People who leave a cat or dog alone all day want to see it, speak to it and play with it from their phone. A fixed camera loses the pet at the first doorway. We want a tracked pet camera robot that patrols the rooms, films by day and night, carries voice both ways, throws a red spot to chase and drives itself back to charge. It should look like a small companion and offer the pet something soft to bat. It lives on hard floors and carpet, among hair, claws and teeth, and it must stop at stairs. Owners will pick it up by whatever sticks out.

The charging dock exists already. It has two sprung pins, 30 mm apart across the robot, which meet it from below near its rear end, 9.5 mm above the floor. It supplies 12 V, up to 1.2 A, and sends a 38 kHz infrared beacon. Our treat feeder may stand on the robot's back.

We assemble consumer electronics in-house. Our region has suppliers for castings, machined and turned parts, sheet metal, mouldings, extrusions, printing, rubber, fasteners and circuit boards.

| Item | Target or limit |
|---|---|
| Volume | 30,000 a year |
| Size, width × length × height | at most 170 × 220 × 180 mm |
| Mass | at most 1.0 kg |
| Load on the back | 0.3 kg |
| Patrol on one charge | 3 h at 5 W average |
| Speed | at least 0.2 m/s, turning on the spot |
| Door strips and rug edges | up to 8 mm |
| Picture width | at least 100° |
| Red spot | on the floor, 0.3 to 0.6 m ahead; class 1 to IEC 60825-1 |
| Pet safety | nothing outside comes off to claws or teeth |
| Factory cost | at most 70 US dollars |

# The design

## What the floor and the pet ask

I size for the limits: 1.0 kg of robot plus 0.3 kg of feeder, so 1.3 × 9.81 = 12.8 N on the floor. Four cases matter:

- **Turning on carpet.** Nothing presses the track down between the wheels, so the weight stands under them, 53.75 mm from the middle. With friction of 0.8 the scrubbing moment is 0.8 × 12.8 × 0.05375 = 0.55 N m. At a gauge of 111 mm that is at most 5.0 N per track, since the tracks' own slip takes up part of the friction.
- **Pushing against a strip.** The tracks slip at 0.8 × 12.8 = 10 N, or 5.1 N each.
- **Being picked up by the tail.** With a jerk factor of 2, 26 N.
- **A claw under an edge.** I take 10 N.

## Where things lie

A dark tub between the tracks carries the drives, battery, speaker and charging pads. A white shell closes it from above, and the main board hangs under the shell's roof. The battery lies on the tub's floor to keep the weight low. One harness joins the halves, with slack to lay the shell beside the tub.

| Choice | Taken | Alternative, and why it loses |
|---|---|---|
| Energy | two 18650 cells, 7.4 V × 2.6 Ah = 19.2 Wh | one cell gives 9.6 Wh; the patrol needs 15 |
| Steering | a motor for each track | one motor with clutches can't drive the tracks opposite ways without a reverser |
| Sprocket support | its own bearing and bush | on the gearbox shaft, 21 N at 5 mm out puts about 47 N on a 1 mm brass plate |
| Track tension | the track's own stretch | a sprung idler adds a slide and a spring on each side |
| Camera | fixed, 120° | a tilt adds a motor and a flexing cable, for a width the lens already gives |

## Turning the tracks

The wheels have 22 teeth at 5 mm pitch, so their pitch radius is 17.5 mm. Turning takes up to 5.0 N × 17.5 mm = 0.088 N m per sprocket, and idler friction adds about 0.01. A brushed 12 mm gearmotor of 150:1 gives 0.06 N m running and 0.21 at its 1.5 A limit, so a carpet turn at full load draws on its reserve for a second or so. Slipping tracks ask 5.1 × 17.5 = 0.09 N m plus friction, so they slip before the motor stalls. At 150 rpm the robot does 22 × 5 × 2.5 = 275 mm/s.

The track pulls each wheel with about 20 N; with half the weight on one wheel that makes √(20² + 6.4²) = 21 N. The sprocket sits on a steel axle in a 686 ball bearing, 4 mm inboard of the track's middle, and a sintered bush 11.8 mm further in. The bearing takes 21 × 15.8 / 11.8 = 28 N and the bush 7 N. The motor's D-shaft slides into a socket in the axle and gives torque only. A felt washer and the wheel's overlapping rim are to keep hair from the bearing.

The idler turns on a headed pin. Its 13 mm bore reaches to both sides of the track's middle, so it runs upright. At the pin's 4 mm shoulder, 9 mm from the load, bending is 21 × 9 / 6.3 = 30 MPa, low for stainless steel.

The track is moulded 1.2% short. Its 19 × 1.7 mm band, at a modulus of about 25 MPa, then pulls 10 N per run. Wheel flanges guide it and stay 1.5 mm above the floor. The outer flange is a separate screwed rim, so the endless track can go on.

## Seeing, playing and not falling

The camera looks out of the left eye. Its bezel leaves about 70° to each side of the axis. Four light pipes round it bring out infrared light, and a foam seal keeps that light from the lens. A class 1 laser in the right eye dips 8° from 59 mm up, so its spot lands 59 / tan 8° = 420 mm ahead.

Four drop sensors look down at the corners from 12 to 21 mm, within their 8 to 40 mm range. The front pair sits 15 mm ahead of the front axle, which at full speed leaves 15 / 275 = 0.055 s before the wheels reach the edge.

The speaker fires through the floor. A rubber boot seals the microphone to its duct in the face, so that it doesn't hear speaker and motors from inside.

## Holding on against claws

Hub caps, pod clips, side strips and the top panel's rear legs have square barbs, which don't slide free under a pull. Windows, bezels and the rear panel are bonded, and so are the side strips, whose barbs hold them while the glue sets. The tail is soft silicone over a nylon anchor that snaps into the top panel. A straight pull on it loads the panel's square rear legs, whose line lies 4 mm ahead of it; in a free hang the sloped front ones take a part too. Whether legs, stem and silicone hold the 26 N of a pick-up isn't shown yet: their stresses have to be worked out, then tested.

## Materials and processes at 30,000 a year

This volume pays for steel moulds, and the cost limit keeps their number down. One mould each makes the pods, clips, tracks, rims, caps and red lenses for both sides; only the strips are handed.

| Pieces | Material | Process, and what it asks |
|---|---|---|
| Shell, tub, panel, fascia, trim, inner brackets | ABS | injection moulding; walls near 2 mm, 1° draft, slides at the shell's sides and front and at the tub's sides |
| Lenses, windows, light pipes, rear panel | PC | injection moulding; gates out of sight |
| Sprockets, idlers, rims | acetal | injection moulding; slides well on steel |
| Tracks | TPU | injection moulding, endless |
| Tail, stem | silicone, PA6 | pressed over a moulded stem |
| Motor clamps | PA6-GF30 | injection moulding |
| Drive axles | steel C10C | cold heading, which also sinks the D-socket; bearing seats ground |
| Idler pins | stainless 304 | cold heading |
| Contacts | brass C260, nickel-plated | progressive stamping |
| Speaker clamp, heat spreader | galvanised steel, aluminium | stamping |
| Boots | EPDM | rubber moulding |
| Pads, seals, felt | foam, silicone, felt | die cutting |

Turning the axle from 8 mm bar would cut away about 40% of it, and the D-socket would still need another operation.

## Heat and wires

The 1.2 W processor presses through a soft pad on a 40 × 80 mm aluminium plate. Its upper face lies only 3.4 mm under the board, so I count the lower one alone: at 8 W/m²K that runs 1.2 / (8 × 0.0032) = 47 K above the air inside, still to be tested. Its ABS bosses soften near 90 °C, so that air must stay well below 43 °C, or the plate must grow.

No cable crosses a moving joint. The dock and speaker leads have plug types of their own, so no two-way lead fits a socket that would harm it.

## Putting it together, and getting back in

1. Contacts, drop sensors, speaker and nose go into the tub.
2. Bearings, then sprockets with their axles, then bushes from inside.
3. Motors slide outward into the axles; clamps, idlers, pods, tracks, rims and caps follow.
4. Battery, retainer and drive board.
5. The face is built aside and goes into the upturned shell with the main board. The side strips follow, with glue on their seats.
6. The shell is screwed down, and the top panel with its tail snaps over the four screws.

For service, a blade in the notches frees the panel's rear legs.

## Check against the brief

| Target | Verdict |
|---|---|
| Size | met: 149 × 191 × 158 mm over strips, lenses and tail |
| Mass | 0.8 kg by estimate; to be weighed |
| 0.3 kg on the back | met in straight driving, where 0.06 N m leaves 5.7 N of push; carpet turns and the feeder's grip on the crowned panel to be tested; a flat foot would rock there, so the panel needs a seat shaped to the feeder's foot, which I have yet to ask for |
| 3 h at 5 W | met by capacity: 15 of 19.2 Wh; the 5 W average to be tested |
| Speed and turning | speed met: 0.275 m/s; turning on carpet at full load to be tested, as it takes up to 0.10 N m, above the running 0.06 and below the 0.21 limit |
| 8 mm strips | clearance met, climbing to be tested; a strip of full height lifts the track's teeth to 8 + 4.7 = 12.7 mm once the front wheels are over it, so the pods end 13.0 mm above the floor; the tolerances have yet to be added up against that 0.3 mm. Pods that ended at 11 would be in the teeth's way, and clips that hung to 8 would rub on the strip itself; they end at 15.8, where the pod's face begins to round, so that no lower edge overhangs it for a claw to get behind, though the clips still stand 2.4 mm proud of the face. The charging pads lie at 9.5 mm and the tub's floor at 10 |
| Dock | pins met by pads at 30 mm and 9.5 mm; homing to be tested |
| Picture width | met: a 120° lens, which gives about 105° across a 16:9 picture even if 120° is its diagonal |
| Night picture, voice both ways | not shown; the infrared light's reach and the sound beside running motors to be tested |
| Red spot | place met: 0.42 m ahead; the module is class 1, but the whole robot's class to IEC 60825-1, also with a fault in the laser's supply, has to be measured before release |
| Stairs | missed at a slant: beyond about 20° a track reaches the edge before its sensor. All four sensors must move out beyond the ends of the tracks, in line with their outer edges and 21 mm up as the front pair is now, so that an 8 mm strip under the wheels doesn't pass for a stair. That takes new housings on the tub; then to be tested, at full speed and at a slant |
| Claws and teeth | missed against a dog, which can pull harder than a claw's 10 N: its pull has to be measured, and tail, panel, caps, pod clips and the strips' bond sized for it. Teeth can also bite through the soft tail, as its anchor ends in the root; it needs a core or a tougher grade. Against a claw, the side strips are bonded to the shell as well as snapped in. On the legs alone, a straight 10 N puts about 23 MPa in the narrowest and prying at an edge can double it, while ABS yields at about 40 MPa. The bond covers some 840 mm²; if prying loads only 20 mm² of it, that is 10 / 20 = 0.5 MPa, and bonded ABS holds several. A new strip thus means a new shell. Bond and all the rest are to be tested |
| Cost | not costed: quotes for all pieces have to be summed against the 70 dollars before moulds are ordered; brushed motors, the fixed camera, shared moulds and the missing tensioner serve it |

Weak spots that I accept, except the idlers':

- The sprocket's bore must hold a band of 0.08 mm for its press fit. That is close for a moulding, so each is gauged.
- The idlers have no hair seal. This stays open: hair can wind onto their pins, so they need felt washers too, and all four wheels a run among hair.
- Polyurethane relaxes under steady stretch, so the tracks' pull fades with age. How far is to be tested.
- Square barbs mean that a new track also needs new hub caps.

## Not to be let near stairs or pets yet

The model below still lacks the sensor housings that the table asks for at stairs, and nothing on it is sized for a dog's pull. Both hold up its release: a robot that falls downstairs can hit someone, and a pet can swallow what it pulls off. Both must be settled before the moulds that they change are cut, the tub's as well as those of the pieces that a dog can pull at.

design.py (build123d, millimetres) builds the pieces and their assembly, and ends with product, the parts list, where each made piece names the folder of its shop programs. Its other words: bodies: what moves as one, the first standing still; joins: how the copies of a body hold; joints: a tree, each at 0 in the pose drawn; couples: gears, screws, belts and cables; followers: pushed along until they touch; rolls: how it runs on the floor; cables: drawn only; order: each copy with the way it comes from, and how far; show: about six seconds of the product at work; along: threaded on before the wire is fixed; limbs: a latch, tab or flap that bends as part of its piece; yearly: how many are made in a year; spec: the ratings, loads, sizes and flows of such a product; drives: what moves each axis; tools: tool points with their payload; tolerances: datums, sizes and fits that matter, by piece. Part 1 of 3:

FILE: design.py
"""Tracked pet camera robot. x runs across it, the face looks toward -y, the floor is z = 0."""

import math
from functools import cache, partial

from build123d import *


SIDES = (1, -1)  # the robot's left, then its right
UP, DOWN, FORWARD, BACK = (0, 0, 1), (0, 0, -1), (0, -1, 0), (0, 1, 0)
DRAFT, RIB_DRAFT, SHUT_OFF = 1, 0.6, 3  # the last where a mould's cavity shuts on its core
SLOPE, RIB_SLOPE, SHUT_SLOPE = (math.tan(math.radians(angle)) for angle in (DRAFT, RIB_DRAFT, SHUT_OFF))
WALL, SKIN, RIB, PLAY = 2.2, 1.8, 1.2, 0.2
INNER_R, ROOT_R = 1, 0.6  # inside corners between walls, and at the roots of ribs
GATE_ROOM = 0.7  # for the vestige of a gate
BARB, BARB_LENGTH, LEG, STOUT_LEG, RELEASE = 0.7, 2.4, 1.2, 1.5, 0.7  # a barb that lets go slopes back by RELEASE times its height
SNAP_ROOM = 0.2  # past a square barb when its piece is seated
SEAT_PLAY, CRUSH, CRUSH_RIB = 0.1, 0.2, 0.8  # seats are loose across, and their ribs tight
FOAM, FOAM_GAP = 2, 1.4  # pads as cut and as squeezed
PILOT, CLEAR, BOSS, HEAD_ROOM = 1.7, 2.5, 4.8, 4.8  # for 2.2 thread-forming screws
CASE_PILOT, CASE_CLEAR, CASE_BOSS, CASE_HEAD_ROOM = 2.3, 3.2, 6, 6.2  # for 2.9 screws
BOARD = 1.6

# Shell
HALF_WIDTH, WIDEST_Y, SIDE_ARC = 72.5, -10, 2400
FRONT, REAR = -88, 91
HEM, WAIST, DECK, RAIL, BLOCK = 40, 44, 79.5, 90.5, 95.5
HEM_TUCK, HEM_RISE = 1.4, [(2, 40), (3, 41), (55, 41.6), (93, 44)]  # y, z
SHOULDER_R, FRONT_R, REAR_R, BLOCK_R, NOTCH_R, WELL_LIP_R = 7, 2, 3, 5, 4, 1.2
BLOCK_FOOT, BLOCK_FACING = (-1.5, FRONT, DECK), (1, -0.42, 0.72)
FINGER_END, RAIL_FRONT, END_R = -24, -22, 1
WELL_X, WELL_FRONT, WELL_REAR, WELL_R = 60.5, -49.5, 65, 6
WELL_FLOOR = 74
WELL_UNDER = WELL_FLOOR - WALL
NOTCH_X, NOTCH_LEAN = 37.5, 16
CHEEK_Y, CHEEK_TOP, CHEEK_PROUD = (-21, 2), 63.5, 1.2
CARD_Y, CARD_Z, CARD_SLOT = -11, 65.1, (14.2, 2)  # for a microSD card, 11 x 1
CARD_THROAT, CARD_GROOVE_X, CARD_TONGUE = (11.8, 1.3), 70.8, 18  # the slot narrows to its socket, which reaches into a groove in the wall
BUTTON, BUTTON_D, BUTTON_DISH = (-19.3, 84), 12.2, 0.7
BUTTON_ARM_Z, BUTTON_ROOT_X, BUTTON_PLUNGER = (87.8, 90.2), (-44, -41), 1.2
STATUS_LAMPS, STATUS_D = [(-59.5 + 5.2 * k, 85) for k in range(4)], 1.5
RESET_HOLE = (-38.3, 84)
REAR_WINDOW_X, REAR_WINDOW_TOP = 30, 70
CASE_SCREWS, CASE_JOINT = [(s * 47, y) for y in (-37, 54) for s in SIDES], 58

# Top panel and tail
CROWN = [(0, 92.5), (20, 91.7), (32, 90), (44, 86.8), (53, 82), (61, 72.5)]
CROWN_TOP = CROWN[0][1]
PANEL_GAP, PANEL_R, PANEL_BREAK, PANEL_TOP_FRONT, PANEL_TOP_REAR = 0.4, 2, 80, -44, 61.5
PANEL_LEG_X, PANEL_LEG_Y, PANEL_LEG_W, PANEL_CATCH = 59.8, (-36, 50), 8, 63
PANEL_LEAD = 0.8  # a chamfer under its front and rear edges clears the well's round corner
PANEL_BARBS, PANEL_SWING, PRY_NOTCH = ((PANEL_CATCH + 0.05, RELEASE), (PANEL_CATCH - SNAP_ROOM, 0)), (0, 1), (0.6, 3)  # the rear barbs are square, and their windows longer
TAIL_Y = 54
TAIL_SPINE = [(-6.5, -0.8, 5.2), (7.5, -0.8, 5.8), (22.5, 0, 6.6), (33, 6.5, 7.4), (37.5, 20, 7.9), (37, 33.5, 8.3), (29, 47, 9), (21, 52.6, 9.4)]  # y, z, radius
TAIL_BALL = (12.5, 55.6, 9.9)
STEM_T, STEM_W, STEM_DEPTH = 3, 11, 8.5

# Face
FASCIA_X, FASCIA_TOP, FASCIA_R, FASCIA_GAP, FLARE = 59, 75.5, 3, 0.25, 0.8
FASCIA_MIDDLE, FASCIA_ENDS, FASCIA_BACK, FASCIA_WALL = -88.8, -85.9, -81, 2
FASCIA_ARC = FASCIA_X ** 2 / (2 * (FASCIA_ENDS - FASCIA_MIDDLE))
CAMERA_EYE, LAMP_EYE = (41.5, 59.5), (-41.5, 59.5)
EYE_RIM_D, EYE_SEAT_D, EYE_SEAT, EYE_HEIGHT, RING_BORE = 29.4, 27, -85, 4.3, 24
RING_KEY = (10.7, 1.5)  # its inner end and half width
NIGHT_R, NIGHT_ANGLES, PIPE_W, PIPE_LENGTH = 12.7, (90, 0, 180, 270), 4, 5.2  # the night lamps, and the ring's light pipes over them
LENS_D, LENS_FLANGE_D, LENS_SEAT, LENS_APEX = 16, 18.4, 1.6, 6.5
LENS_T, LENS_INDEX = 1.2, 1.585  # polycarbonate
LENS_FLAT = LENS_FLANGE_D / 2 + 0.1 - GATE_ROOM  # the flat for a lens's gate
BEZEL_GATE, BEZEL_GATE_ROOM = (2, 1.5), 0.55  # width and lap, and the depth of its pocket in the fascia
LENS_FOOT, LENS_SEAL, SEAL_GAP = EYE_SEAT - LENS_SEAT + 1, (LENS_FLANGE_D + PLAY, 13, 1.5), 1  # foam as cut and as squeezed
WINDOW, WINDOW_SIZE, WINDOW_SEAT, WINDOW_FRONT, WINDOW_LIP = (0, 66), (37, 10), -86.4, 1.5, -87.9
WINDOW_FLANGE, WINDOW_SKIN = 1.1, 1.1
LIGHT_EYE, LIGHT_EYE_D, LIGHT_EYE_SEAT, LIGHT_EYE_LIP = (26, 71.3), 5.2, -86.9, -87.6
MICROPHONE = (-22.7, 70)
MICROPHONE_SIZE, DUCT_D = (3.76, 4.72, 1.25), 4  # HLGA package, and the outside of its sound duct
MICROPHONE_BOOT, DUCT_GRIP = (5.6, 6.6, 3), 0.5
FACE_VENTS = [(-22 + 2.5 * k, 49.5) for k in range(5)]
FACE_SCREWS = [(s * x, z) for x, z in ((22, 56), (53, 48)) for s in SIDES]
FACE_BOARD_Y, FACE_BOTTOM, FACE_X = -78.5, 44.5, 57
SENSOR_BOARD_SIZE, HEADER_X, HEADER_PITCH, HEADER_H, INFRARED_X = (38, 12), 6.5, 2, 5, 14.5  # close behind the window
HEADERS = {"Header": (3, (-HEADER_X, -HEADER_PITCH / 2)), "Header 4 way": (4, (HEADER_X, 0))}  # ways and place; they differ, so that the sensor board fits one way only, and their pins end in the window's hollow
SENSOR_BOARD_Y, RANGER_SIZE = FACE_BOARD_Y - HEADER_H - BOARD, (4.4, 2.4, 1)
BOOT_SIZE, BOOT_BORE, BOOT_PITCH = (7, 4.4, 1.9), 2, 3
CARRIER_Y, CARRIER_TOP, CARRIER_LUG_Z = -72.5, 73, 70
CARRIER_LUGS, LUG_SEAT_D, LUG_SEAT_DEPTH = [(-28, -62), (22, -62)], BOSS - 0.25, 1
CAMERA_Y, CAMERA_HOLES = -67.5, [(-10, -10), (10, 10)]
LASER_D, LASER_LENGTH, LASER_DIP, LASER_TIP = 6.5, 18, 8, (LAMP_EYE[0], -84.5, LAMP_EYE[1] - 0.5)

# Side strips
STRIP_Y, STRIP_Z, STRIP_STEP = (-56.5, 65), (51.7, 59.5, 66), (8, 16.5)
STRIP_PROUD, STRIP_SUNK = 2, 0.4
STRIP_LEG_Z, STRIP_CATCH = ((54, 57.5), (55.5, 62)), 10.5
RED_Y, RED_Z, RED_SIZE = 38.5, 58.3, (43, 6.5)
RED_GATE = 3
LAMP_BOARD_X, LAMP_BOARD_SIZE = 62, (44, 18, 1)

# Running gear
AXLE_Z, AXLE_Y, TRACK_X = 19.5, 53.75, 55.5
PITCH, WHEEL_TEETH, TRACK_TEETH = 5, 22, 65
TRACK_W, TRACK_INNER, TRACK_OUTER, TOOTH_H = 19, 16.8, 18.5, 2
TREAD_BAR = (11, 2.2)
TRACK_SPAN = AXLE_Y - 1  # as moulded: the wheels stretch it by 1.2%, to about 10 N
FLANGE_R = TRACK_OUTER - 0.5  # kept under the track's back, so that only the track meets the floor
WHEEL_HALF, RUN_HALF, WHEEL_BORE_R = 12.5, 10, 13.1
WEB, RIM_FLOOR, RIM_SLEEVE, RIM_SCREW_R = (0.5, 2.5), (6.6, 8.1), 4.6, 7
HUB_D, HUB_TOP, HEAD_D, HEAD_H = 10, 4.2, 8, 1.6  # the wheels' outer hub, and the head of pin and axle on it
CAP_R, CAP_FACE = 10.5, 11.4
CAP_UNDER, CAP_LEG_W, CAP_LEG_T, CAP_BARB, CAP_CATCH = CAP_FACE - 1.3, 5, 0.9, 0.6, RIM_SLEEVE - SNAP_ROOM
BEARING_BORE, BEARING_D, BEARING_W, BEARING_X = 6, 13, 5, 49  # 686ZZ ball bearing
BUSH_D, BUSH_LENGTH, BUSH_FLANGE, BUSH_X = 8, 4, (10, 1), 37.7  # flanged sintered bush 6 x 8 x 4
FELT = (BEARING_D + 4, 8.6, 1.5)  # a dust shield that stays clear of the sprocket
PIN_D, PIN_PRESS, JOURNAL_D, PIN_SHOULDER, PIN_BLOCK = 4, 0.04, 5, 46.5, 33
PIN_CLIP, HUB_CLIP = (3.2, 7, 0.6), (5, 11, 0.7)  # DIN 6799: groove, outside and thickness
PIN_GROOVE = (PIN_BLOCK - PLAY - PIN_CLIP[2] - 0.05 - TRACK_X, PIN_BLOCK - PLAY - TRACK_X)
AXLE_END, AXLE_GROOVE = 35.6 - TRACK_X, (BUSH_X - 0.9 - TRACK_X, BUSH_X - 0.1 - TRACK_X)
AXLE_JOURNAL, AXLE_SEAT, AXLE_KNURL, AXLE_STOCK = BEARING_BORE - 0.02, BEARING_BORE + 0.005, BEARING_BORE + 0.2, 0.1  # journal f7 and bearing seat k5
KNURL_BAND, HUB_BAND = (0, 0.1), (-0.08, 0)  # over the knurl's crests and in the sprocket's bore, so that the fit is never less tight than drawn
MOTOR_X, MOTOR_W, MOTOR_H = 33.7, 12, 10  # N20 gearmotor
SHAFT_D, SHAFT_FLAT, SHAFT_LENGTH = 3, 2.5, 10  # its D-shaft
SOCKET, SOCKET_FLOOR, SOCKET_LEAD = (SHAFT_D + SEAT_PLAY, SHAFT_FLAT + SEAT_PLAY), MOTOR_X + SHAFT_LENGTH + 0.3 - TRACK_X, 1.2  # the axle's socket for it
CLAMP_X, CLAMP_SPAN, CLAMP_Z, CLAMP_T = MOTOR_X - 10.5, 10.3, AXLE_Z + MOTOR_H / 2 + FOAM_GAP, 2
MOTOR_PAD, MOTOR_PAD_X = (10, 10, FOAM), MOTOR_X - 14.5
POD_SIZE, POD_Z, POD_ROOT, POD_FACE = (58, 19), 22.8, 41.35, 71.5  # above the track's teeth when an 8 mm door strip lifts them
POD_SCREWS, POD_JOINT = [(-6.5, -2), (6.5, -2)], 56
BADGE_X, BADGE_GROOVES = 13, (-10.3, -8.3, 8.3, 10.3)  # the pod clips and the nose share their width and grooves
POD_CLIP_Z, POD_CLIP_T = (-7, 2), 2.4  # it ends where the pod's face begins to round
POD_LEG_Z, POD_CATCH = (-6, 0.5), 10

# Tub
TUB_X, TUB_FRONT, TUB_REAR, TUB_CORNER = 41, -78, 84, 8
TUB_BOTTOM, RAMP_TOP, RAMP_FOOT = 10, 22, -50
FLOOR, FENDER, FENDER_TOP = TUB_BOTTOM + WALL, 41.7, 44
NOSE_FRONT, NOSE_BOTTOM, NOSE_SCREWS = -86, 20, [(s * 5.5, -82.1) for s in SIDES]
LOW_BOSS = 18
DROP_SENSORS = [(s * x, y, seat, turn) for x, y, seat, turn in ((27, -69, 21, 0), (35, 70.5, FLOOR, 90)) for s in SIDES]  # one at each corner
DROP_SIZE, DROP_LEDGE, DROP_FLARE = (14, 6, 8), 0.6, 10
BATTERY_Y, BATTERY_SIZE = -16, (69, 37.5, 19)  # two 18650 cells in a sleeve
RETAINER_SCREWS = [(s * 22, BATTERY_Y + t * 25) for t in SIDES for s in SIDES]
RETAINER_ROOF = FLOOR + BATTERY_SIZE[2] + FOAM_GAP
SPEAKER, SPEAKER_D, SPEAKER_H, SPEAKER_SPAN = (0, 29), 28, 5, 19.5
SPEAKER_TOP = FLOOR + 1 + SPEAKER_H
SPEAKER_GASKET, SPEAKER_CLAMP, BATTERY_PAD = (SPEAKER_D, 21.5, 1.5), (9, 2 * SPEAKER_SPAN + 9), (50, 30, FOAM)
STRAP_T, STRAP_R = 1, 3
CONTACTS, CONTACT_SIZE, CONTACT_T, CONTACT_SPAN, CONTACT_FACE = [(s * 15, 73) for s in SIDES], (12, 8), 0.5, 10, 9.5
CONTACT_BEND, CONTACT_END = 0.5, 13.5

# Boards
DRIVE_Z, DRIVE_OUTLINE = 39, (-36, 36, -49, 21)
DRIVE_SCREWS = [(s * 23, BATTERY_Y + t * 14) for t in SIDES for s in SIDES]
MAIN_Z, MAIN_OUTLINE = 66, (-22, 68, -30, 30)
MAIN_SCREWS = [(x, y) for x in (-17.5, 56) for y in (-25.5, 25.5)]
PROCESSOR, PROCESSOR_SIZE = (8, 0), (10, 0.9)
SPREADER_Z, SPREADER_SIZE, SPREADER_SPAN = 62.6, (40, 80), 35
THERMAL_PAD = (PROCESSOR_SIZE[0], 3)
PLUG_SERIES = {"PH": (2, 3.9, 4.5, 6, 8), "XH": (2.5, 4.9, 5.75, 7, 9.8), "PicoBlade": (1.25, 3, 3.2, 4.2, 5.7)}  # pitch, length beyond the pins, width, height without and with its plug
OWN_PLUGS = {"dock": "XH", "speaker": "PicoBlade"}  # so that no 2-way lead fits a socket that would harm it; all others are JST PH
DRIVE_PLUGS = {"battery": (5, -7.75, 16.5, 0), "dock": (2, 3.25, 16.75, 0), "speaker": (2, 11, 16.5, 0), "left motor": (6, 22, 16.5, 0), "right motor": (6, -22, 16.5, 0),
               "left drop": (3, 31.5, -42, 90), "right drop": (3, -31.5, -42, 90), "left lamp": (2, 31.5, 7, 90), "right lamp": (2, -31.5, 7, 90), "link": (8, 31.5, -16, 90),
               "left rear drop": (3, 31.5, -1.5, 90), "right rear drop": (3, -31.5, -1.5, 90)}  # ways, x, y, turn
MAIN_PLUGS = {"link": (8, 42, 25, 0), "face": (8, -17.5, -4, 90), "beacon": (3, -17.5, 14, 90)}
FACE_PLUGS = {"face": (8, 0, 51, 0), "laser": (2, -20, 64, 90)}
CAMERA_SOCKET, ANTENNA_SOCKET, CARD_SOCKET = (35, -26), (-17.5, -18), (CARD_GROOVE_X - 8.8, CARD_Y)
CORE_D, CORE_COLOURS = 0.9, ("red", "black", "white", "yellow", "green", "blue", "orange", "grey")  # AWG 26
LAMP_WIRES = [(-1.8, 5), (1.8, 5)]
RECEIVER_Z, RECEIVER_SIZE = 54, (8, 10, 5)
ANTENNA, ANTENNA_SIZE = (-43, -71), (38, 10, 0.3)


# ---------------------------------------------------------------- sketches and features

def outline(points, r=0.0):
    face = Face(Wire.make_polygon(points))
    return face.fillet_2d(r, face.vertices()) if r else face


def rect(u0, u1, v0, v1, r=0.0):
    (u0, u1), (v0, v1) = sorted((u0, u1)), sorted((v0, v1))
    return outline([(u0, v0), (u1, v0), (u1, v1), (u0, v1)], r)


def plate(at, w, h, r=0.0):
    return rect(at[0] - w / 2, at[0] + w / 2, at[1] - h / 2, at[1] + h / 2, r)


def stadium(at, length, width):
    with BuildSketch() as sketch:
        with Locations(tuple(at)):
            SlotOverall(length, width)
    return sketch.face()


def bevelled(length, width, corner):
    with BuildSketch() as sketch:
        Rectangle(length, width)
        chamfer(sketch.vertices(), corner)
    return sketch.face()


def along(axis, start, end, solid):
    """Lays a solid that stands on z = 0 along an axis: its sketch is (y, z) for x, (x, z) for y and (x, y) for z."""
    plane, way = {"x": (Plane.YZ, 1), "y": (Plane.XZ, -1), "z": (Plane.XY, 1)}[axis]
    return plane.location * Pos(0, 0, start * way) * (solid if (end - start) * way > 0 else solid.mirror(Plane.XY))


def prism(face, axis, start, end, draft=0.0):
    """A sketch extruded from start to end; with draft it narrows toward the end."""
    face, reach = face if face.normal_at().Z > 0 else -face, Vector(0, 0, abs(end - start))
    return along(axis, start, end, Solid.extrude_taper(face, reach, draft) if draft else Solid.extrude(face, reach))


def rod(at, d, axis, start, end, draft=0.0):
    """A round of diameter d at start, which widens toward the end by its draft."""
    length, base = abs(end - start), Plane((*at, 0))
    grown = d / 2 + length * math.tan(math.radians(draft))
    return along(axis, start, end, Solid.make_cone(d / 2, grown, length, base) if draft else Solid.make_cylinder(d / 2, length, base))


def bore(at, d, axis, mouth, floor, draft=0.0):
    """A hole of diameter d at its floor, with a lead-in."""
    grown = d + 2 * (abs(mouth - floor) - 0.4) * math.tan(math.radians(draft))
    return rod(at, d, axis, floor, mouth, draft) + rod(at, grown - 0.02, axis, mouth + math.copysign(0.4, floor - mouth), mouth, 40)


def pilot(at, axis, mouth, floor, d=PILOT):
    """A screw's drafted pilot hole with its lead-in."""
    return bore(at, d + 0.06 - 2 * abs(mouth - floor) * RIB_SLOPE, axis, mouth, floor, RIB_DRAFT)


def crush_ribs(at, r, angles, axis, start, end):
    """Round ribs with their axes on a circle of radius r, pointed at start, where the mating part enters."""
    full = start + math.copysign(0.8, end - start)
    spots = [shifted(at, r * math.cos(math.radians(a)), r * math.sin(math.radians(a))) for a in angles]
    return [rod(spot, CRUSH_RIB / 2, axis, start, full, math.degrees(math.atan(CRUSH_RIB / 4 / 0.8))) + rod(spot, CRUSH_RIB, axis, full, end) for spot in spots]


def leg_flanks(root, catch, middle, width):
    """The wedge between a snap leg's flanks. They lean as a shut-off, since the steel behind its barb goes on from them"""
    half = width / 2 + (root - catch) * RIB_SLOPE
    ends = [(half - (root - z) * SHUT_SLOPE, z) for z in (root + 2, catch - 2 * BARB_LENGTH)]
    return prism(outline([*((middle - w, z) for w, z in ends), *((middle + w, z) for w, z in ends[::-1])]), "x", 0, 100)


def snap_leg(face, root, catch, middle, width, turn=0, release=0.0, t=LEG):
    """A snap leg that hangs along z from root: its outer face lies at x = face, and its barb points to +x beyond the catch. It is then turned about z."""
    on, lean = math.copysign(1, catch - root), abs(catch - root) * RIB_SLOPE
    peak = catch + on * release * BARB
    tip = peak + on * BARB_LENGTH
    section = [(face - t - lean, root), (face - lean, root), (face, catch), (face + BARB, peak), (face + BARB, peak + on * 0.4), (face - 0.4, tip), (face - t + 0.1, tip)]
    return Rot(0, 0, turn) * (prism(outline(section), "y", middle - width, middle + width) & leg_flanks(root, catch, middle, width))


def pad(*solids):
    add(list(solids))


def pocket(*solids):
    add(list(solids), mode=Mode.SUBTRACT)


def trim(solid):
    add(solid, mode=Mode.INTERSECT)


def facing(at, z_dir, x_dir=None):
    return Plane(at, x_dir, z_dir).location


def shifted(at, du=0.0, dv=0.0):
    return at[0] + du, at[1] + dv


# ---------------------------------------------------------------- shell

def side_x(y, z=WAIST):
    """Where the barrelled, drafted side of the shell lies."""
    return HALF_WIDTH - SIDE_ARC + math.sqrt(SIDE_ARC ** 2 - (y - WIDEST_Y) ** 2) - (z - WAIST) * SLOPE


def front_y(z):
    return FRONT + (z - HEM) * SLOPE


def rear_y(z):
    return REAR - (z - HEM) * SLOPE


@cache
def tier(top, inset):
    """The barrelled body up to one of its levels, with rounded shoulders and a tucked hem."""
    edge, low, high = HALF_WIDTH - inset, HEM - (2 if inset else 0), top - inset
    pivot = Axis((HALF_WIDTH - SIDE_ARC, WIDEST_Y, 0), (0, 0, 1))
    with BuildPart() as body:
        with BuildSketch(Plane.XZ.offset(-WIDEST_Y), mode=Mode.PRIVATE) as section:
            with BuildLine():
                Polyline((edge, WAIST), (edge - (high - WAIST) * SLOPE, high), (-20, high), (-20, low))
                if inset:
                    Polyline((-20, low), (edge + (WAIST - low) * SLOPE, low), (edge, WAIST))
                else:
                    Line((-20, low), (edge - HEM_TUCK, low))
                    TangentArc((edge, WAIST), (edge - HEM_TUCK, low), tangent=(-SLOPE, -1))
            make_face()
            fillet(section.vertices().group_by(Axis.Y)[-1].sort_by(Axis.X)[-1], SHOULDER_R - inset)
        revolve(section.sketch.rotate(pivot, -5), pivot, 10)
        split(bisect_by=Plane.YZ)
        mirror(about=Plane.YZ)
    return body.part


def notch(inset=0.0):
    """The gap between the rear shoulders, through which the tail passes."""
    x, floor = NOTCH_X + inset * 0.75, DECK - inset
    lean = (100 - floor) * math.tan(math.radians(NOTCH_LEAN))
    return outline([(-x, floor), (x, floor), (x + lean, 100), (-x - lean, 100)], 1.5 + inset)


def well(inset=0.0):
    """The well in which the top panel lies."""
    grown = inset + (100 - WELL_FLOOR) * SLOPE
    form = prism(rect(-WELL_X - grown, WELL_X + grown, WELL_FRONT - grown, WELL_REAR + grown, WELL_R + grown), "z", 100, WELL_FLOOR - inset, DRAFT)
    return form.fillet(INNER_R + inset, form.edges().group_by(Axis.Z)[0])


def flat_face(part, normal, point):
    return min((f for f in part.faces().filter_by(GeomType.PLANE) if f.normal_at().dot(Vector(normal).normalized()) > 0.999), key=lambda f: f.distance_to(point))


@cache
def hull(inset):
    """The shell's outer form or, set in by its wall, the room inside."""
    slope = Plane(BLOCK_FOOT, z_dir=BLOCK_FACING).offset(-inset)
    with BuildPart() as block:
        add(tier(BLOCK, inset))
        trim(prism(rect(-90, 60, -120, FINGER_END - inset), "z", DECK - 10, 100, DRAFT))
        split(bisect_by=slope, keep=Keep.BOTTOM)
        fillet(flat_face(block.part, BLOCK_FACING, slope.origin).edges().sort_by(Axis.Z)[-1], BLOCK_R - inset)
        fillet(flat_face(block.part, (0, 1, 0), (0, FINGER_END, DECK)).edges().filter_by(lambda e: e.center().Z > DECK - 9.9), INNER_R if inset else END_R)
    with BuildPart() as rails:
        add(tier(RAIL, inset))
        trim(prism(rect(-90, 90, RAIL_FRONT + inset, 120), "z", DECK - 10, 100, DRAFT))
        pocket(prism(notch(inset), "y", RAIL_FRONT - 5, 125))
        fillet(rails.edges().filter_by(Axis.Y).group_by(Axis.Z)[-1], NOTCH_R - inset)
        ends = rails.faces().filter_by(GeomType.PLANE).filter_by(lambda f: f.normal_at().Y < -0.99)
        fillet(ends.edges().filter_by(lambda e: (e @ 0.5).Z > DECK - 9.9 and abs((e @ 0.5).X) > WELL_X - 8), INNER_R if inset else END_R)
    with BuildPart() as form:
        pad(tier(DECK, inset), block.part, rails.part)
        trim(prism(rect(-90, 90, front_y(HEM - 2) + inset, rear_y(HEM - 2) - inset), "z", HEM - 2, 100, DRAFT))
        for way, y, r in ((-1, FRONT, FRONT_R), (1, REAR, REAR_R)):
            fillet(flat_face(form.part, (0, way, 0), (0, y, WAIST)).edges().filter_by(lambda e: e.center().Z > HEM + 0.1), INNER_R if inset else r)
        pocket(well(inset))
        lip = well(inset).faces().filter_by(lambda f: abs(f.normal_at().Z) < 0.5)
        fillet([e for e in form.edges() if (e @ 0).Z > DECK - inset - 0.1 and abs((e % 0.5).Z) < 0.99 and min(f.distance_to(e @ 0.5) for f in lip) < 0.001], INNER_R if inset else WELL_LIP_R)
    return form.part


def strip_outline(grown=0.0):
    (front, rear), (low, mid, high), (step0, step1) = STRIP_Y, STRIP_Z, STRIP_STEP
    (f0, f1), (r0, r1) = STRIP_LEG_Z
    face = outline([(front, f0), (front + 3, low), (rear - 4, low), (rear, r0), (rear, r1), (rear - 4, high), (step1, high), (step0, mid), (front + 3, mid), (front, f1)])
    return Face(face.outer_wire().offset_2d(grown, kind=Kind.INTERSECTION)) if grown else face


def strip_legs():
    """For each snap leg of the left strip: y of its outer face, the way its barb points, its lower and upper z, and x of its catch."""
    return [(y, way, *z, side_x(y, sum(z) / 2) - STRIP_CATCH) for y, way, z in zip(STRIP_Y, (-1, 1), STRIP_LEG_Z)]


def side_cuts(side):
    """What a side slide leaves in the shell: the strip's seat, the holes for its legs and the lamp window."""
    with BuildPart() as cuts:
        pad(prism(strip_outline(0.15), "x", 60, 100) - tier(RAIL, STRIP_SUNK))
        for y, way, low, high, catch in strip_legs():
            pad(prism(rect(y + way * 0.1, y - way * 2.2, low - 0.15, high + 0.15), "x", catch + STRIP_CATCH - WALL - 0.7, 100))
        pad(prism(plate((RED_Y, RED_Z), RED_SIZE[0] - 3, RED_SIZE[1] - 1.5, 1), "x", 65, 100))
    return cuts.part if side > 0 else cuts.part.mirror(Plane.YZ)


def card_slot():
    """A funnel through the left wall, which leads the card into its socket; it widens outward by its draft."""
    mouth, grown = side_x(CARD_Y, CARD_Z) - 0.1, (100 - HALF_WIDTH) * RIB_SLOPE
    sections = [(HALF_WIDTH - 2 * WALL, CARD_THROAT), (CARD_GROOVE_X + 0.3, CARD_THROAT), (mouth, CARD_SLOT), (100, [v + 2 * grown for v in CARD_SLOT])]
    return Solid.make_loft([Plane.YZ.offset(x).location * plate((CARD_Y, CARD_Z), *size).outer_wire() for x, size in sections], ruled=True)


def card_groove():
    """The main board's tongue slides up in it"""
    top = MAIN_Z + BOARD + PLAY
    grown = (top - HEM + 2) * RIB_SLOPE
    return prism(rect(HALF_WIDTH - 2 * WALL, CARD_GROOVE_X + grown, *(CARD_Y + s * (CARD_TONGUE / 2 + PLAY + grown) for s in SIDES)), "z", HEM - 2, top, RIB_DRAFT)


def front_cuts():
    """Holes for the power button, with its dished rim, the status lamps and the reset pin."""
    floor, hole = front_y(BUTTON[1]) + BUTTON_DISH, BUTTON_D + 0.4
    dish = rod(BUTTON, hole, "y", floor, FRONT, 45) + rod(BUTTON, hole + 2 * (floor - FRONT), "y", FRONT, FRONT - 30) + rod(BUTTON, hole, "y", FRONT + 4, floor)
    return [dish, *(rod(at, d, "y", FRONT + 4, FRONT - 30) for at, d in [(RESET_HOLE, 1.4), *((at, STATUS_D) for at in STATUS_LAMPS)])]


def doorway(x, top, r, slope=SLOPE):
    """An opening that widens by its draft toward the hem, and runs on below it."""
    lean = (top - 30) * slope
    return outline([(-x - lean, 30), (x + lean, 30), (x, top), (-x, top)], r)


def face_flare(grown, start, end, draft):
    """The outline of the face's opening, grown, between two distances before the front wall."""
    return on_front(0, HEM) * Pos(0, -HEM, 0) * prism(doorway(FASCIA_X + grown, FASCIA_TOP + grown, FASCIA_R + grown), "z", start, end, draft)


def face_opening():
    return [prism(doorway(FASCIA_X, FASCIA_TOP, FASCIA_R), "y", FRONT - 1, FRONT + 4), face_flare(FLARE + PLAY, PLAY, -FLARE - PLAY, 45)]


def open_cuts():
    """What is open toward the hem: the rear window, the hem's rise, and the windows for the top panel's legs."""
    rise = outline([*HEM_RISE, (HEM_RISE[-1][0], 30), (HEM_RISE[0][0], 30)])
    faces = [rect(s * (PANEL_LEG_X - 2.6), s * (PANEL_LEG_X + PLAY), y - PANEL_LEG_W / 2 - 0.4, y + PANEL_LEG_W / 2 + 0.4 + swing) for s in SIDES for y, swing in zip(PANEL_LEG_Y, PANEL_SWING)]
    faces += [plate((s * PANEL_LEG_X, PANEL_LEG_Y[1]), 2 * PRY_NOTCH[0], PRY_NOTCH[1]) for s in SIDES]  # a blade goes down here to free the rear legs
    windows = [prism(face, "z", PANEL_CATCH - 1, WELL_FLOOR + INNER_R, RIB_DRAFT) for face in faces]
    return [prism(doorway(REAR_WINDOW_X, REAR_WINDOW_TOP, 3, SHUT_SLOPE), "y", REAR - 4, REAR + 30), prism(rise, "x", -80, 80), *windows]


@cache
def shell_room():
    """The room inside the shell, less its bosses, towers and ribs."""
    def rib(x0, x1, y0, y1, foot):
        g = (BLOCK - foot) * RIB_SLOPE
        (x0, x1), (y0, y1) = sorted((x0, x1)), sorted((y0, y1))
        return prism(rect(x0 - g, x1 + g, y0 - g, y1 + g), "z", BLOCK, foot, RIB_DRAFT)
    screwed = [(at, MAIN_Z + BOARD, WELL_FLOOR - 0.9) for at in MAIN_SCREWS] + [(shifted(PROCESSOR, 0, s * SPREADER_SPAN), SPREADER_Z, WELL_UNDER) for s in SIDES]
    screwed += [(at, CARRIER_LUG_Z, min(roof - WALL, CARRIER_LUG_Z + 19)) for at, roof in zip(CARRIER_LUGS, (BLOCK, DECK))]
    with BuildPart() as room:
        add(hull(WALL))
        pocket(*(rod(at, BOSS - 0.4, "z", tip, BLOCK, RIB_DRAFT) for at, tip, floor in screwed))
        pocket(*(rod(at, CASE_HEAD_ROOM + 3.2, "z", CASE_JOINT - 1.5, WELL_FLOOR, DRAFT) for at in CASE_SCREWS))
        for s in SIDES:
            pocket(*(rib(s * (PANEL_LEG_X + 0.2), s * (PANEL_LEG_X + 2), y - PANEL_LEG_W / 2, y + PANEL_LEG_W / 2, PANEL_CATCH) for y in PANEL_LEG_Y))
            pocket(*(rib(s * (catch + 0.15), s * 75, y + way * 0.25, y + way * 1.25, low - 1) for y, way, low, high, catch in strip_legs()))
            pocket(rib(s * (WELL_X - 4), s * (WELL_X + 2), STRIP_Y[1] + 0.25, STRIP_Y[1] + 1.25, WELL_FLOOR - 1))  # ties the rear catch to the well
        pocket(rib(BUTTON_ROOT_X[0] - 1.35, BUTTON_ROOT_X[0] - 0.15, FRONT, FRONT + 6, BUTTON_ARM_Z[0]), rib(BUTTON_ROOT_X[0] - 1, BUTTON_ROOT_X[1], FRONT, FRONT + 5.5, BUTTON_ARM_Z[1] + SEAT_PLAY))  # a corner that places the button
        pocket(*(rib(x - 0.45, x + 0.45, y, WELL_FRONT - 1, WELL_FLOOR - 1) for x, y in CARRIER_LUGS))  # gussets that carry a push on the face into the well's wall
        pocket(rib(BUTTON[0] - 0.5, BUTTON[0] + 0.5, FACE_BOARD_Y + BOARD + 0.3, WELL_FRONT - 1, BUTTON[1] - 3))  # stop behind the power switch
        pad(card_groove(), *(pilot(at, "z", tip, floor) for at, tip, floor in screwed))
        pad(*(rod(at, CASE_BOSS + 0.3, "z", CASE_JOINT, CASE_JOINT - 1.5, 10) for at in CASE_SCREWS))
    return room.part


def make_shell():
    y0, y1 = CHEEK_Y
    with BuildPart() as shell:
        add(hull(0))
        with BuildPart(mode=Mode.PRIVATE) as swell:
            add(tier(RAIL, 0).moved(Pos(CHEEK_PROUD, 0, 0)))
            trim(prism(outline([(60, y0), (side_x(y0, CHEEK_TOP) - 0.1, y0), (side_x(y1) + CHEEK_PROUD + 0.6, y1), (60, y1)]), "z", HEM - 1, CHEEK_TOP, RIB_DRAFT))
        pad(swell.part, swell.part.mirror(Plane.YZ))
        pocket(shell_room())
        pocket(*face_opening(), *open_cuts())
        pocket(*(side_cuts(s) for s in SIDES), *front_cuts())
        pocket(card_slot())
        pocket(*(rod(at, CASE_HEAD_ROOM, "z", CASE_JOINT + WALL, WELL_FLOOR + 1, DRAFT) + rod(at, CASE_CLEAR, "z", CASE_JOINT - 1, CASE_JOINT + 3) for at in CASE_SCREWS))
    return shell.part


# ---------------------------------------------------------------- top panel and tail

@cache
def crown(inset):
    """The top panel's outer form or the room under it."""
    x, rim, front, rear = PANEL_LEG_X - 0.07 - inset, WELL_FLOOR, WELL_FRONT + PANEL_GAP + inset, WELL_REAR - PANEL_GAP - inset
    arch = Edge.make_spline([Vector(-x, z) for x, z in CROWN[:0:-1]] + [Vector(x, z) for x, z in CROWN])
    if inset:
        arch = Edge.make_spline([arch @ (k / 12) + (arch % (k / 12)).cross(Vector(0, 0, inset)) for k in range(13)])
    ends = [(front, rim - 2), (rear, rim - 2), (rear - 0.2, PANEL_BREAK), (PANEL_TOP_REAR - inset, CROWN_TOP + 1), (PANEL_TOP_FRONT + inset, CROWN_TOP + 1), (front + 0.2, PANEL_BREAK)]
    with BuildPart() as form:
        pad(prism(Face(Wire([arch, Edge.make_line(arch @ 1, arch @ 0)])), "y", WELL_FRONT - 1, WELL_REAR + 1))
        trim(prism(outline(ends), "x", -70, 70))
        if inset:
            fillet(form.edges().filter_by(lambda e: (e @ 0.5).Z > CROWN_TOP - inset - 1), INNER_R)
        trim(prism(rect(-x, x, front - 0.1, rear + 0.1, WELL_R + 1 - inset), "z", rim - inset / 4, 100, DRAFT))
        if not inset:
            fillet(form.edges().filter_by(lambda e: (e @ 0.5).Z > CROWN_TOP - 1), PANEL_R)
    return form.part


def stem_slot():
    return prism(plate((0, TAIL_Y), STEM_T + 0.4, STEM_W + 0.4), "z", CROWN_TOP + 1, CROWN_TOP - STEM_DEPTH - 1, RIB_DRAFT)


def make_top_panel():
    """It covers the case screws. A pull on the tail doesn't free it: a blade presses its rear legs in."""
    with BuildPart() as room:
        add(crown(2))
        pocket(prism(plate((0, TAIL_Y + 2), STEM_T + 3.6, STEM_W + 7.6), "z", CROWN_TOP, CROWN_TOP - STEM_DEPTH + 0.1, RIB_DRAFT))
        for y in (-15, 20):  # stiffening ribs
            pocket(prism(plate((0, y), 100, RIB + 0.3), "z", CROWN_TOP, CROWN_TOP - 7, RIB_DRAFT))
    with BuildPart() as panel:
        add(crown(0))
        pocket(room.part, stem_slot())
        for y, way in ((WELL_FRONT + PANEL_GAP, 1), (WELL_REAR - PANEL_GAP, -1)):
            pocket(prism(outline([(y - way, WELL_FLOOR + PANEL_LEAD + 1), (y - way, WELL_FLOOR - 1), (y + way * (PANEL_LEAD + 1), WELL_FLOOR - 1)]), "x", -WELL_X, WELL_X))
        pad(*(snap_leg(PANEL_LEG_X, WELL_FLOOR, catch, s * y, PANEL_LEG_W, 90 - 90 * s, release, STOUT_LEG) for s in SIDES for y, (catch, release) in zip(PANEL_LEG_Y, PANEL_BARBS)))
    return panel.part


def make_tail_stem():
    """A short anchor in the tail's root, whose two legs snap under the panel's socket"""
    w, catch = STEM_W / 2, -STEM_DEPTH
    leg = [(w, 0), (w, catch), (w + BARB, catch), (w + BARB, catch - 0.4), (w - 0.4, catch - BARB_LENGTH), (w - LEG, catch - BARB_LENGTH), (w - LEG, -1.5), (w - LEG - 1.5, -1.5), (w - LEG - 1.5, catch + 1)]
    arm = [(-w - 1.5, 0), (-w - 1.5, 2.6), (4, 3.7), (15.5, 3.7), (16.5, 2.7), (16.5, -2), (15.5, -3), (10.5, -3), (9, 0)]
    with BuildPart() as stem:
        with BuildSketch(Plane.YZ):
            add(outline([*leg, *((-y, z) for y, z in leg[::-1]), *arm]))
            with Locations((13.3, 0.3)):
                Circle(1.5, mode=Mode.SUBTRACT)
        extrude(amount=STEM_T / 2, both=True)
    return stem.part


@cache
def tail_form():
    """The tail from outside, with the flat on which it lies."""
    (y0, z0, r0), (yb, zb, rb) = TAIL_SPINE[0], TAIL_BALL
    root = [(y0 - r0 * math.sin(a), z0, r0 * math.cos(a)) for a in map(math.radians, (84, 65, 35))]
    way = (Vector(0, yb, zb) - Vector(0, *TAIL_SPINE[-1][:2])).normalized()
    tip = [(yb + way.Y * rb * math.sin(a), zb + way.Z * rb * math.sin(a), rb * math.cos(a)) for a in map(math.radians, (0, 25, 50, 70, 86))]
    rows = root + TAIL_SPINE + tip
    centres = [Vector(0, y, z) for y, z, r in rows]
    ways = [((centres[min(k + 1, len(rows) - 1)] - c).normalized() + (c - centres[max(k - 1, 0)]).normalized()) if 0 < k < len(rows) - 1 else (way if k else Vector(0, 1, 0)) for k, c in enumerate(centres)]
    seat = outline([(-20, 0), (PANEL_TOP_REAR - TAIL_Y + 0.6, 0), (PANEL_TOP_REAR - TAIL_Y + 3, -10), (-20, -10)])
    with BuildPart() as tail:
        pad(Solid.make_loft([Wire.make_circle(row[2], Plane(c, Vector(1, 0, 0).cross(w), w)) for row, c, w in zip(rows, centres, ways)]))
        pocket(prism(seat, "x", -10, 10))
    return tail.part


def make_tail():
    with BuildPart() as tail:
        add(tail_form())
        pocket(make_tail_stem())
    return tail.part


# ---------------------------------------------------------------- face

def bow_y(x):
    return FASCIA_MIDDLE + x ** 2 / (2 * FASCIA_ARC)


def bow(inset):
    """All that lies behind the fascia's bowed front, set in by inset."""
    arc = Edge.make_three_point_arc(*((x, bow_y(x) + inset) for x in (-70, 0, 70)))
    return prism(Face(Wire([arc, *Wire.make_polygon([arc @ 1, (70, 120), (-70, 120), arc @ 0], close=False).edges()])), "z", 30, 80)


def ring_sectors(inner, outer, width, start, end, draft=0.0):
    """Pieces of a tube about the camera eye's axis, one over each night lamp."""
    tube = rod((0, 0), 2 * outer, "z", start, end, -draft) - rod((0, 0), 2 * inner, "z", start, end, draft)
    return [tube & Rot(0, 0, angle) * prism(rect(0, 2 * outer, -width / 2, width / 2), "z", start, end, draft) for angle in NIGHT_ANGLES]


def fascia_holes():
    """The fascia's openings, as their cores."""
    holes = [prism(stadium(WINDOW, *(v + PLAY for v in WINDOW_SIZE)), "y", -90, FASCIA_BACK)]
    holes += [rod(LIGHT_EYE, 3.4, "y", -90, FASCIA_BACK), rod(MICROPHONE, 1.4, "y", FACE_BOARD_Y, -90, RIB_DRAFT)]
    holes += [rod(LAMP_EYE, EYE_SEAT_D - 1.8, "y", -90, FASCIA_BACK), rod(CAMERA_EYE, LENS_SEAL[0] + PLAY, "y", -90, FASCIA_BACK)]
    holes += [forward(CAMERA_EYE, EYE_SEAT) * slot for slot in ring_sectors(RING_BORE / 2 - 0.1, EYE_SEAT_D / 2 - 0.02, PIPE_W + 2 * PLAY, 0.5, EYE_SEAT - FASCIA_BACK)]
    return holes + [rod(at, 1.3, "y", -90, FASCIA_BACK) for at in FACE_VENTS]


def fascia_room():
    x, top = FASCIA_X - FASCIA_GAP - 1.6, FASCIA_TOP - FASCIA_GAP - 1.6
    with BuildPart() as room:
        pad(prism(doorway(x, top, FASCIA_R - 1.6), "y", FASCIA_BACK, FRONT - 2, DRAFT))
        trim(bow(FASCIA_WALL))
        pocket(prism(stadium(WINDOW, WINDOW_SIZE[0] + 3.6, WINDOW_SIZE[1] + 3.6), "y", -90, WINDOW_SEAT), rod(LIGHT_EYE, LIGHT_EYE_D + 2.2, "y", -90, LIGHT_EYE_SEAT + 1.2))
        pocket(*(rod(at, EYE_RIM_D - 0.1, "y", EYE_SEAT + 1.6, -90, DRAFT) for at in (CAMERA_EYE, LAMP_EYE)))
    return room.part


def make_fascia():
    x, top = FASCIA_X - FASCIA_GAP, FASCIA_TOP - FASCIA_GAP
    with BuildPart() as fascia:
        with BuildSketch(mode=Mode.PRIVATE) as face:
            add(doorway(x, top, FASCIA_R))
            split(bisect_by=Plane.XZ.offset(-HEM), keep=Keep.BOTTOM)
        pad(prism(face.face(), "y", FASCIA_BACK, FRONT - 2, DRAFT))
        trim(bow(0))
        pad(*(rod(at, EYE_RIM_D - 0.2, "y", EYE_SEAT - 3.6, EYE_SEAT + 1.6, 1.5) for at in (CAMERA_EYE, LAMP_EYE)))
        pocket(fascia_room())
        fillet(fascia.edges().filter_by(GeomType.CIRCLE).filter_by(lambda e: abs(e.center().Y - EYE_SEAT + 3.6) < 0.01 and abs(e.radius - EYE_RIM_D / 2) < 0.2), 0.25)
        pad(*(rod(at, BOSS, "y", FACE_BOARD_Y, bow_y(at[0]) + 1.2, RIB_DRAFT) for at in FACE_SCREWS))
        pad(rod(MICROPHONE, DUCT_D, "y", FACE_BOARD_Y - 1.6, bow_y(MICROPHONE[0]) + 1.2, RIB_DRAFT))  # sound duct
        pocket(*(rod(at, EYE_SEAT_D, "y", EYE_SEAT, -90, DRAFT) for at in (CAMERA_EYE, LAMP_EYE)), rod(LIGHT_EYE, LIGHT_EYE_D + PLAY, "y", LIGHT_EYE_SEAT, -90))
        pocket(rod(LIGHT_EYE, LIGHT_EYE_D, "y", LIGHT_EYE_LIP, -89, 45), prism(stadium(WINDOW, *(v + 2 * (WINDOW_LIP + 89) for v in WINDOW_SIZE)), "y", -89, WINDOW_LIP, 45))  # chamfered lips
        for at, d in ((CAMERA_EYE, RING_BORE), (LAMP_EYE, EYE_SEAT_D)):  # pockets for the vestiges of the bezels' gates
            pocket(prism(plate(shifted(at, 0, 1.2 - d / 2), BEZEL_GATE[0] + 1, 2.2), "y", EYE_SEAT, EYE_SEAT + BEZEL_GATE_ROOM))
        pocket(*fascia_holes(), *(pilot(at, "y", FACE_BOARD_Y, bow_y(at[0]) + 1.6) for at in FACE_SCREWS))
    return fascia.part


def bezel(outer):
    """A rounded ring round a lens, standing in the eye's seat."""
    bore = LENS_D / 2 + 0.1
    with BuildPart() as ring:
        with BuildSketch(Plane.XZ) as section:
            Polygon((LENS_FLANGE_D / 2 + 0.1, 0), (outer, 0), (outer - 0.1, EYE_HEIGHT), (bore + 2.2, EYE_HEIGHT), (bore, LENS_SEAT + 1), (bore, LENS_SEAT), (LENS_FLANGE_D / 2 + 0.1, LENS_SEAT), align=None)
            fillet(section.vertices().group_by(Axis.Y)[-1], 0.7)
        revolve(axis=Axis.Z)
    return ring.part


def make_lamp_bezel():
    with BuildPart() as ring:
        add(bezel(EYE_SEAT_D / 2 - 0.1))
        with Locations((0, 0, EYE_HEIGHT)), PolarLocations(12.2, 3):
            Box(4, 0.8, 1, mode=Mode.SUBTRACT)
    return ring.part


def make_camera_bezel():
    with BuildPart() as ring:
        add(bezel(RING_BORE / 2 - 0.1))
        pocket(prism(rect(RING_KEY[0] - 0.1, RING_BORE, -RING_KEY[1] - 0.1, RING_KEY[1] + 0.1), "z", EYE_HEIGHT + 0.1, 0, RIB_DRAFT))
    return ring.part


def make_infrared_ring():
    """Four light pipes reach back to the night lamps, and guide their light out round the camera."""
    inner, outer, top = RING_BORE / 2, EYE_SEAT_D / 2 - 0.1, EYE_HEIGHT - 0.2
    with BuildPart() as ring:
        with BuildSketch(Plane.XZ):
            Polygon((inner, 0), (outer, 0), (outer - 0.07, top), (inner + 0.07, top), align=None)
        revolve(axis=Axis.Z)
        pad(prism(rect(RING_KEY[0], inner + 0.5, -RING_KEY[1], RING_KEY[1]), "z", 0, top, RIB_DRAFT))
        pad(*ring_sectors(inner, outer, PIPE_W, 0, -PIPE_LENGTH, RIB_DRAFT))
    return ring.part


def make_eye_lens():
    """A dome without power: its inner radius is less than the outer by t (n - 1) / n."""
    r, foot, brow = LENS_D / 2, LENS_SEAT - 1, LENS_SEAT + 0.8
    edge, rise, hollow = r - 0.05, LENS_APEX - brow, r - LENS_T
    inner_r = (edge ** 2 + rise ** 2) / (2 * rise) - LENS_T * (LENS_INDEX - 1) / LENS_INDEX
    inner_brow = LENS_APEX - LENS_T - inner_r + math.sqrt(inner_r ** 2 - hollow ** 2)
    with BuildPart() as lens:
        with BuildSketch(Plane.XZ):
            with BuildLine():
                Polyline((hollow, inner_brow), (hollow + 0.1, foot), (LENS_FLANGE_D / 2, foot), (LENS_FLANGE_D / 2, LENS_SEAT), (r, LENS_SEAT), (edge, brow))
                TangentArc((0, LENS_APEX), (edge, brow), tangent=(1, 0))
                Line((0, LENS_APEX), (0, LENS_APEX - LENS_T))
                TangentArc((0, LENS_APEX - LENS_T), (hollow, inner_brow), tangent=(1, 0))
            make_face()
        revolve(axis=Axis.Z)
        split(bisect_by=Plane.YZ.offset(LENS_FLAT), keep=Keep.BOTTOM)
    return lens.part


def make_lens_seal():
    """Squeezed between the dome's foot and the carrier's tube, it keeps the night lamps' light from the camera"""
    return gasket(*LENS_SEAL)


def make_sensor_window():
    """Hollow behind, so that the ranging sensor lies close under a thin skin."""
    with BuildPart() as window:
        with BuildSketch():
            SlotOverall(*WINDOW_SIZE)
        extrude(amount=WINDOW_FRONT)
        with BuildSketch():
            SlotOverall(WINDOW_SIZE[0] + 3, WINDOW_SIZE[1] + 3)
        extrude(amount=-WINDOW_FLANGE)
        pocket(prism(stadium((0, 0), *(v - 2 * WINDOW_SKIN for v in WINDOW_SIZE)), "z", -WINDOW_FLANGE, WINDOW_FRONT - WINDOW_SKIN, DRAFT))
    return window.part


def make_light_window():
    """Leads daylight to the sensor that switches the night modes."""
    with BuildPart() as window:
        pad(rod((0, 0), LIGHT_EYE_D, "z", 0, 1.1), rod((0, 0), 2.9, "z", LIGHT_EYE_SEAT - FACE_BOARD_Y + 1.5, 0, DRAFT))
        fillet(window.edges().sort_by(Axis.Z)[-1], 0.4)
    return window.part


def make_sensor_boot():
    """It sits on the ranging sensor and is squeezed by the window, so that the sensor doesn't see its own beam there"""
    length, width, height = BOOT_SIZE
    with BuildPart() as boot:
        pad(prism(plate((0, 0), length, width, 1), "z", 0, height))
        pocket(prism(plate((0, 0), *(v - SEAT_PLAY for v in RANGER_SIZE[:2])), "z", 0, RANGER_SIZE[2]))
        pocket(*(rod((s * BOOT_PITCH / 2, 0), BOOT_BORE, "z", 0, height) for s in SIDES))
    return boot.part


def make_microphone_boot():
    """It grips the microphone and the fascia's duct, so that the speaker and the motors aren't heard from inside"""
    length, width, height = MICROPHONE_BOOT
    with BuildPart() as boot:
        pad(prism(plate((0, 0), length, width, 1), "z", 0, height))
        pocket(prism(plate((0, 0), *(v - CRUSH for v in MICROPHONE_SIZE[:2])), "z", 0, MICROPHONE_SIZE[2]))
        pocket(bore((0, 0), DUCT_D - DUCT_GRIP, "z", height, MICROPHONE_SIZE[2]))
    return boot.part


def laser_place():
    dip = math.radians(LASER_DIP)
    return facing(LASER_TIP, (0, -math.cos(dip), -math.sin(dip)), (1, 0, 0))


def laser_seat(front, back):
    """A tapered hole whose floor slopes with the laser."""
    x, y, z = LASER_TIP
    r, dip = LASER_D / 2 + 0.06, math.tan(math.radians(LASER_DIP))
    top = z + (back - y) * dip + r
    ends = [(back, top - 2 * r, top), (front, top - 2 * r - (back - front) * dip, top + (back - front) * SLOPE)]
    return Solid.make_loft([Wire.make_circle((high - low) / 2, Plane((x, at, (low + high) / 2), z_dir=(0, 1, 0))) for at, low, high in ends])

def lug_seats(top):
    """The tips of the shell's bosses stand in these and place the face; the second is oblong."""
    shapes = [Face(Wire.make_circle(LUG_SEAT_D / 2)), stadium((0, 0), LUG_SEAT_D + 0.6, LUG_SEAT_D)]
    holes = [Face(Wire.make_circle(CLEAR / 2)), stadium((0, 0), CLEAR + 0.6, CLEAR)]
    return [Pos(*at) * (prism(seat, "z", CARRIER_LUG_Z, top) + prism(hole, "z", CARRIER_LUG_Z - 3, CARRIER_LUG_Z)) for at, seat, hole in zip(CARRIER_LUGS, shapes, holes)]


def make_front_carrier():
    """Holds the face board, camera and laser behind the fascia"""
    back, board = CARRIER_Y + SKIN, FACE_BOARD_Y + BOARD
    with BuildPart() as carrier:
        with BuildSketch(Plane.XZ.offset(-back)):
            add(rect(-FACE_X, FACE_X, FACE_BOTTOM, CARRIER_TOP, 3))
            for ways, x, z, turn in FACE_PLUGS.values():
                with Locations((x, z)):
                    RectangleRounded(plug_size(ways)[0] + 2, plug_size(ways)[1] + 3, 1, rotation=turn, mode=Mode.SUBTRACT)
        extrude(amount=SKIN)
        pad(*(rod(at, HEAD_ROOM + 2, "y", board, CARRIER_Y, DRAFT) for at in FACE_SCREWS))
        pad(rod(CAMERA_EYE, 17, "y", LENS_FOOT + SEAL_GAP, CARRIER_Y, RIB_DRAFT))
        pad(rod((BUTTON[0], CARRIER_TOP - 2), 3, "y", board, CARRIER_Y, DRAFT))  # backs the board under the power switch
        pad(*(rod(shifted(CAMERA_EYE, *at), BOSS, "y", tip, root, DRAFT) for at in CAMERA_HOLES for tip, root in ((CAMERA_Y, back), (CARRIER_Y - 2, CARRIER_Y))))
        barrel = shifted(LAMP_EYE, 0, 1.4)
        pad(rod(barrel, LASER_D + 4.5, "y", board + 0.5, CARRIER_Y, DRAFT), rod(barrel, LASER_D + 4.5, "y", back + 2.5, back, DRAFT))
        pad(*(prism(rect(x - 5, x + 5, CARRIER_LUG_Z - 2.1, CARRIER_LUG_Z + LUG_SEAT_DEPTH + 0.1), "y", back, y + 3.8, RIB_DRAFT) for x, y in CARRIER_LUGS))
        pocket(*lug_seats(CARRIER_TOP))
        pocket(*(rod(at, HEAD_ROOM - 0.3, "y", board + BOARD, back + 1, DRAFT) + rod(at, CLEAR, "y", board - 1, back) for at in FACE_SCREWS))
        pocket(rod(CAMERA_EYE, 14.4, "y", EYE_SEAT, CAMERA_Y, RIB_DRAFT), laser_seat(board, back + 2.5))
        pocket(*(pilot(shifted(CAMERA_EYE, *at), "y", CAMERA_Y, CARRIER_Y - 1) for at in CAMERA_HOLES))
    return carrier.part


def on_front(x, z, depth=0.0):
    """A place on the shell's front wall, facing out, with y up."""
    return facing((x, front_y(z) + depth, z), (0, -1, SLOPE), (1, 0, 0))


def make_power_button():
    """A flush cap on a springy arm; z = 0 is the inside of the shell's wall."""
    (x0, x1), (v0, v1) = (x - BUTTON[0] for x in BUTTON_ROOT_X), (z - BUTTON[1] for z in BUTTON_ARM_Z)
    with BuildPart() as button:
        pad(rod((0, 0), BUTTON_D - 0.1, "z", WALL, -0.2, DRAFT))
        fillet(button.edges().sort_by(Axis.Z)[-1], 0.6)
        pad(rod((0, 0), BUTTON_D + 2, "z", -0.1, -1.1), prism(rect(x1, -2, v0, v1), "z", -0.1, -1.1), prism(rect(x0, x1, v0, v1), "z", 0, -2.8))
        pocket(rod((0, 0), BUTTON_D - 3, "z", 0.6, -2, DRAFT))
        pad(rod((0, 0), 2.6, "z", -BUTTON_PLUNGER, 0.7, DRAFT))
    return button.part


def make_light_pipe():
    """Four rods on a bar, from the status lamps through the shell's wall."""
    step = STATUS_LAMPS[1][0] - STATUS_LAMPS[0][0]
    spots = [((k - 1.5) * step, 0) for k in range(len(STATUS_LAMPS))]
    with BuildPart() as pipe:
        with BuildSketch():
            SlotOverall(3 * step + 4, 4)
        extrude(amount=-1.4)
        pad(*(rod(at, STATUS_D - 0.25, "z", 0, WALL) for at in spots), *(rod(at, 2.2, "z", -4.8, -1.4, DRAFT) for at in spots))
    return pipe.part


# ---------------------------------------------------------------- side strips and rear panel

def red_place(side):
    """The middle of a red lens's back, on the floor of the strip's seat."""
    turn = math.asin((RED_Y - WIDEST_Y) / SIDE_ARC)
    return facing((side * (side_x(RED_Y, RED_Z) - STRIP_SUNK + 0.1), RED_Y, RED_Z), (side * math.cos(turn), math.sin(turn), SLOPE), (-math.sin(turn), side * math.cos(turn), 0))


def red_form(grown=0.0, reach=0.0):
    length, width = (v + 2 * grown for v in RED_SIZE)
    return prism(bevelled(length, width, 1.3), "z", 1, 2.1 + reach) + prism(plate((0, 0), length + 2, width + 2, 1), "z", -reach, 1)


def red_seat():
    """A lens's seat in its strip, with a pocket for the gate's vestige whichever way round the lens lies."""
    return red_form(0.1, 1) + prism(plate((0, 0), RED_GATE + 2, RED_SIZE[1] + 2 + 2 * GATE_ROOM), "z", -1, 1)


def make_red_lens():
    with BuildPart() as lens:
        add(red_form())
    return lens.part


def make_left_strip():
    with BuildPart() as strip:
        pad(prism(strip_outline(), "x", 60, 80))
        trim(tier(RAIL, 0).moved(Pos(STRIP_PROUD, 0, 0)))
        chamfer(max(strip.faces().filter_by(GeomType.CONE), key=lambda f: f.center().X).edges(), 0.6)
        pocket(tier(RAIL, STRIP_SUNK))
        pocket(red_place(1) * red_seat())
        for y, way, low, high, catch in strip_legs():
            root = side_x(y, low) + 0.5
            pad(Plane.YZ.location * snap_leg(way * y, root, catch, way * (low + high) / 2, high - low - 0.1, 90 - 90 * way))
    return strip.part


def make_right_strip():
    with BuildPart() as strip:
        add(make_left_strip())
        mirror(about=Plane.YZ, mode=Mode.REPLACE)
    return strip.part


def rear_place(z=0.0, depth=0.0):
    return facing((0, rear_y(z) - depth, z), (0, 1, SLOPE), (-1, 0, 0))
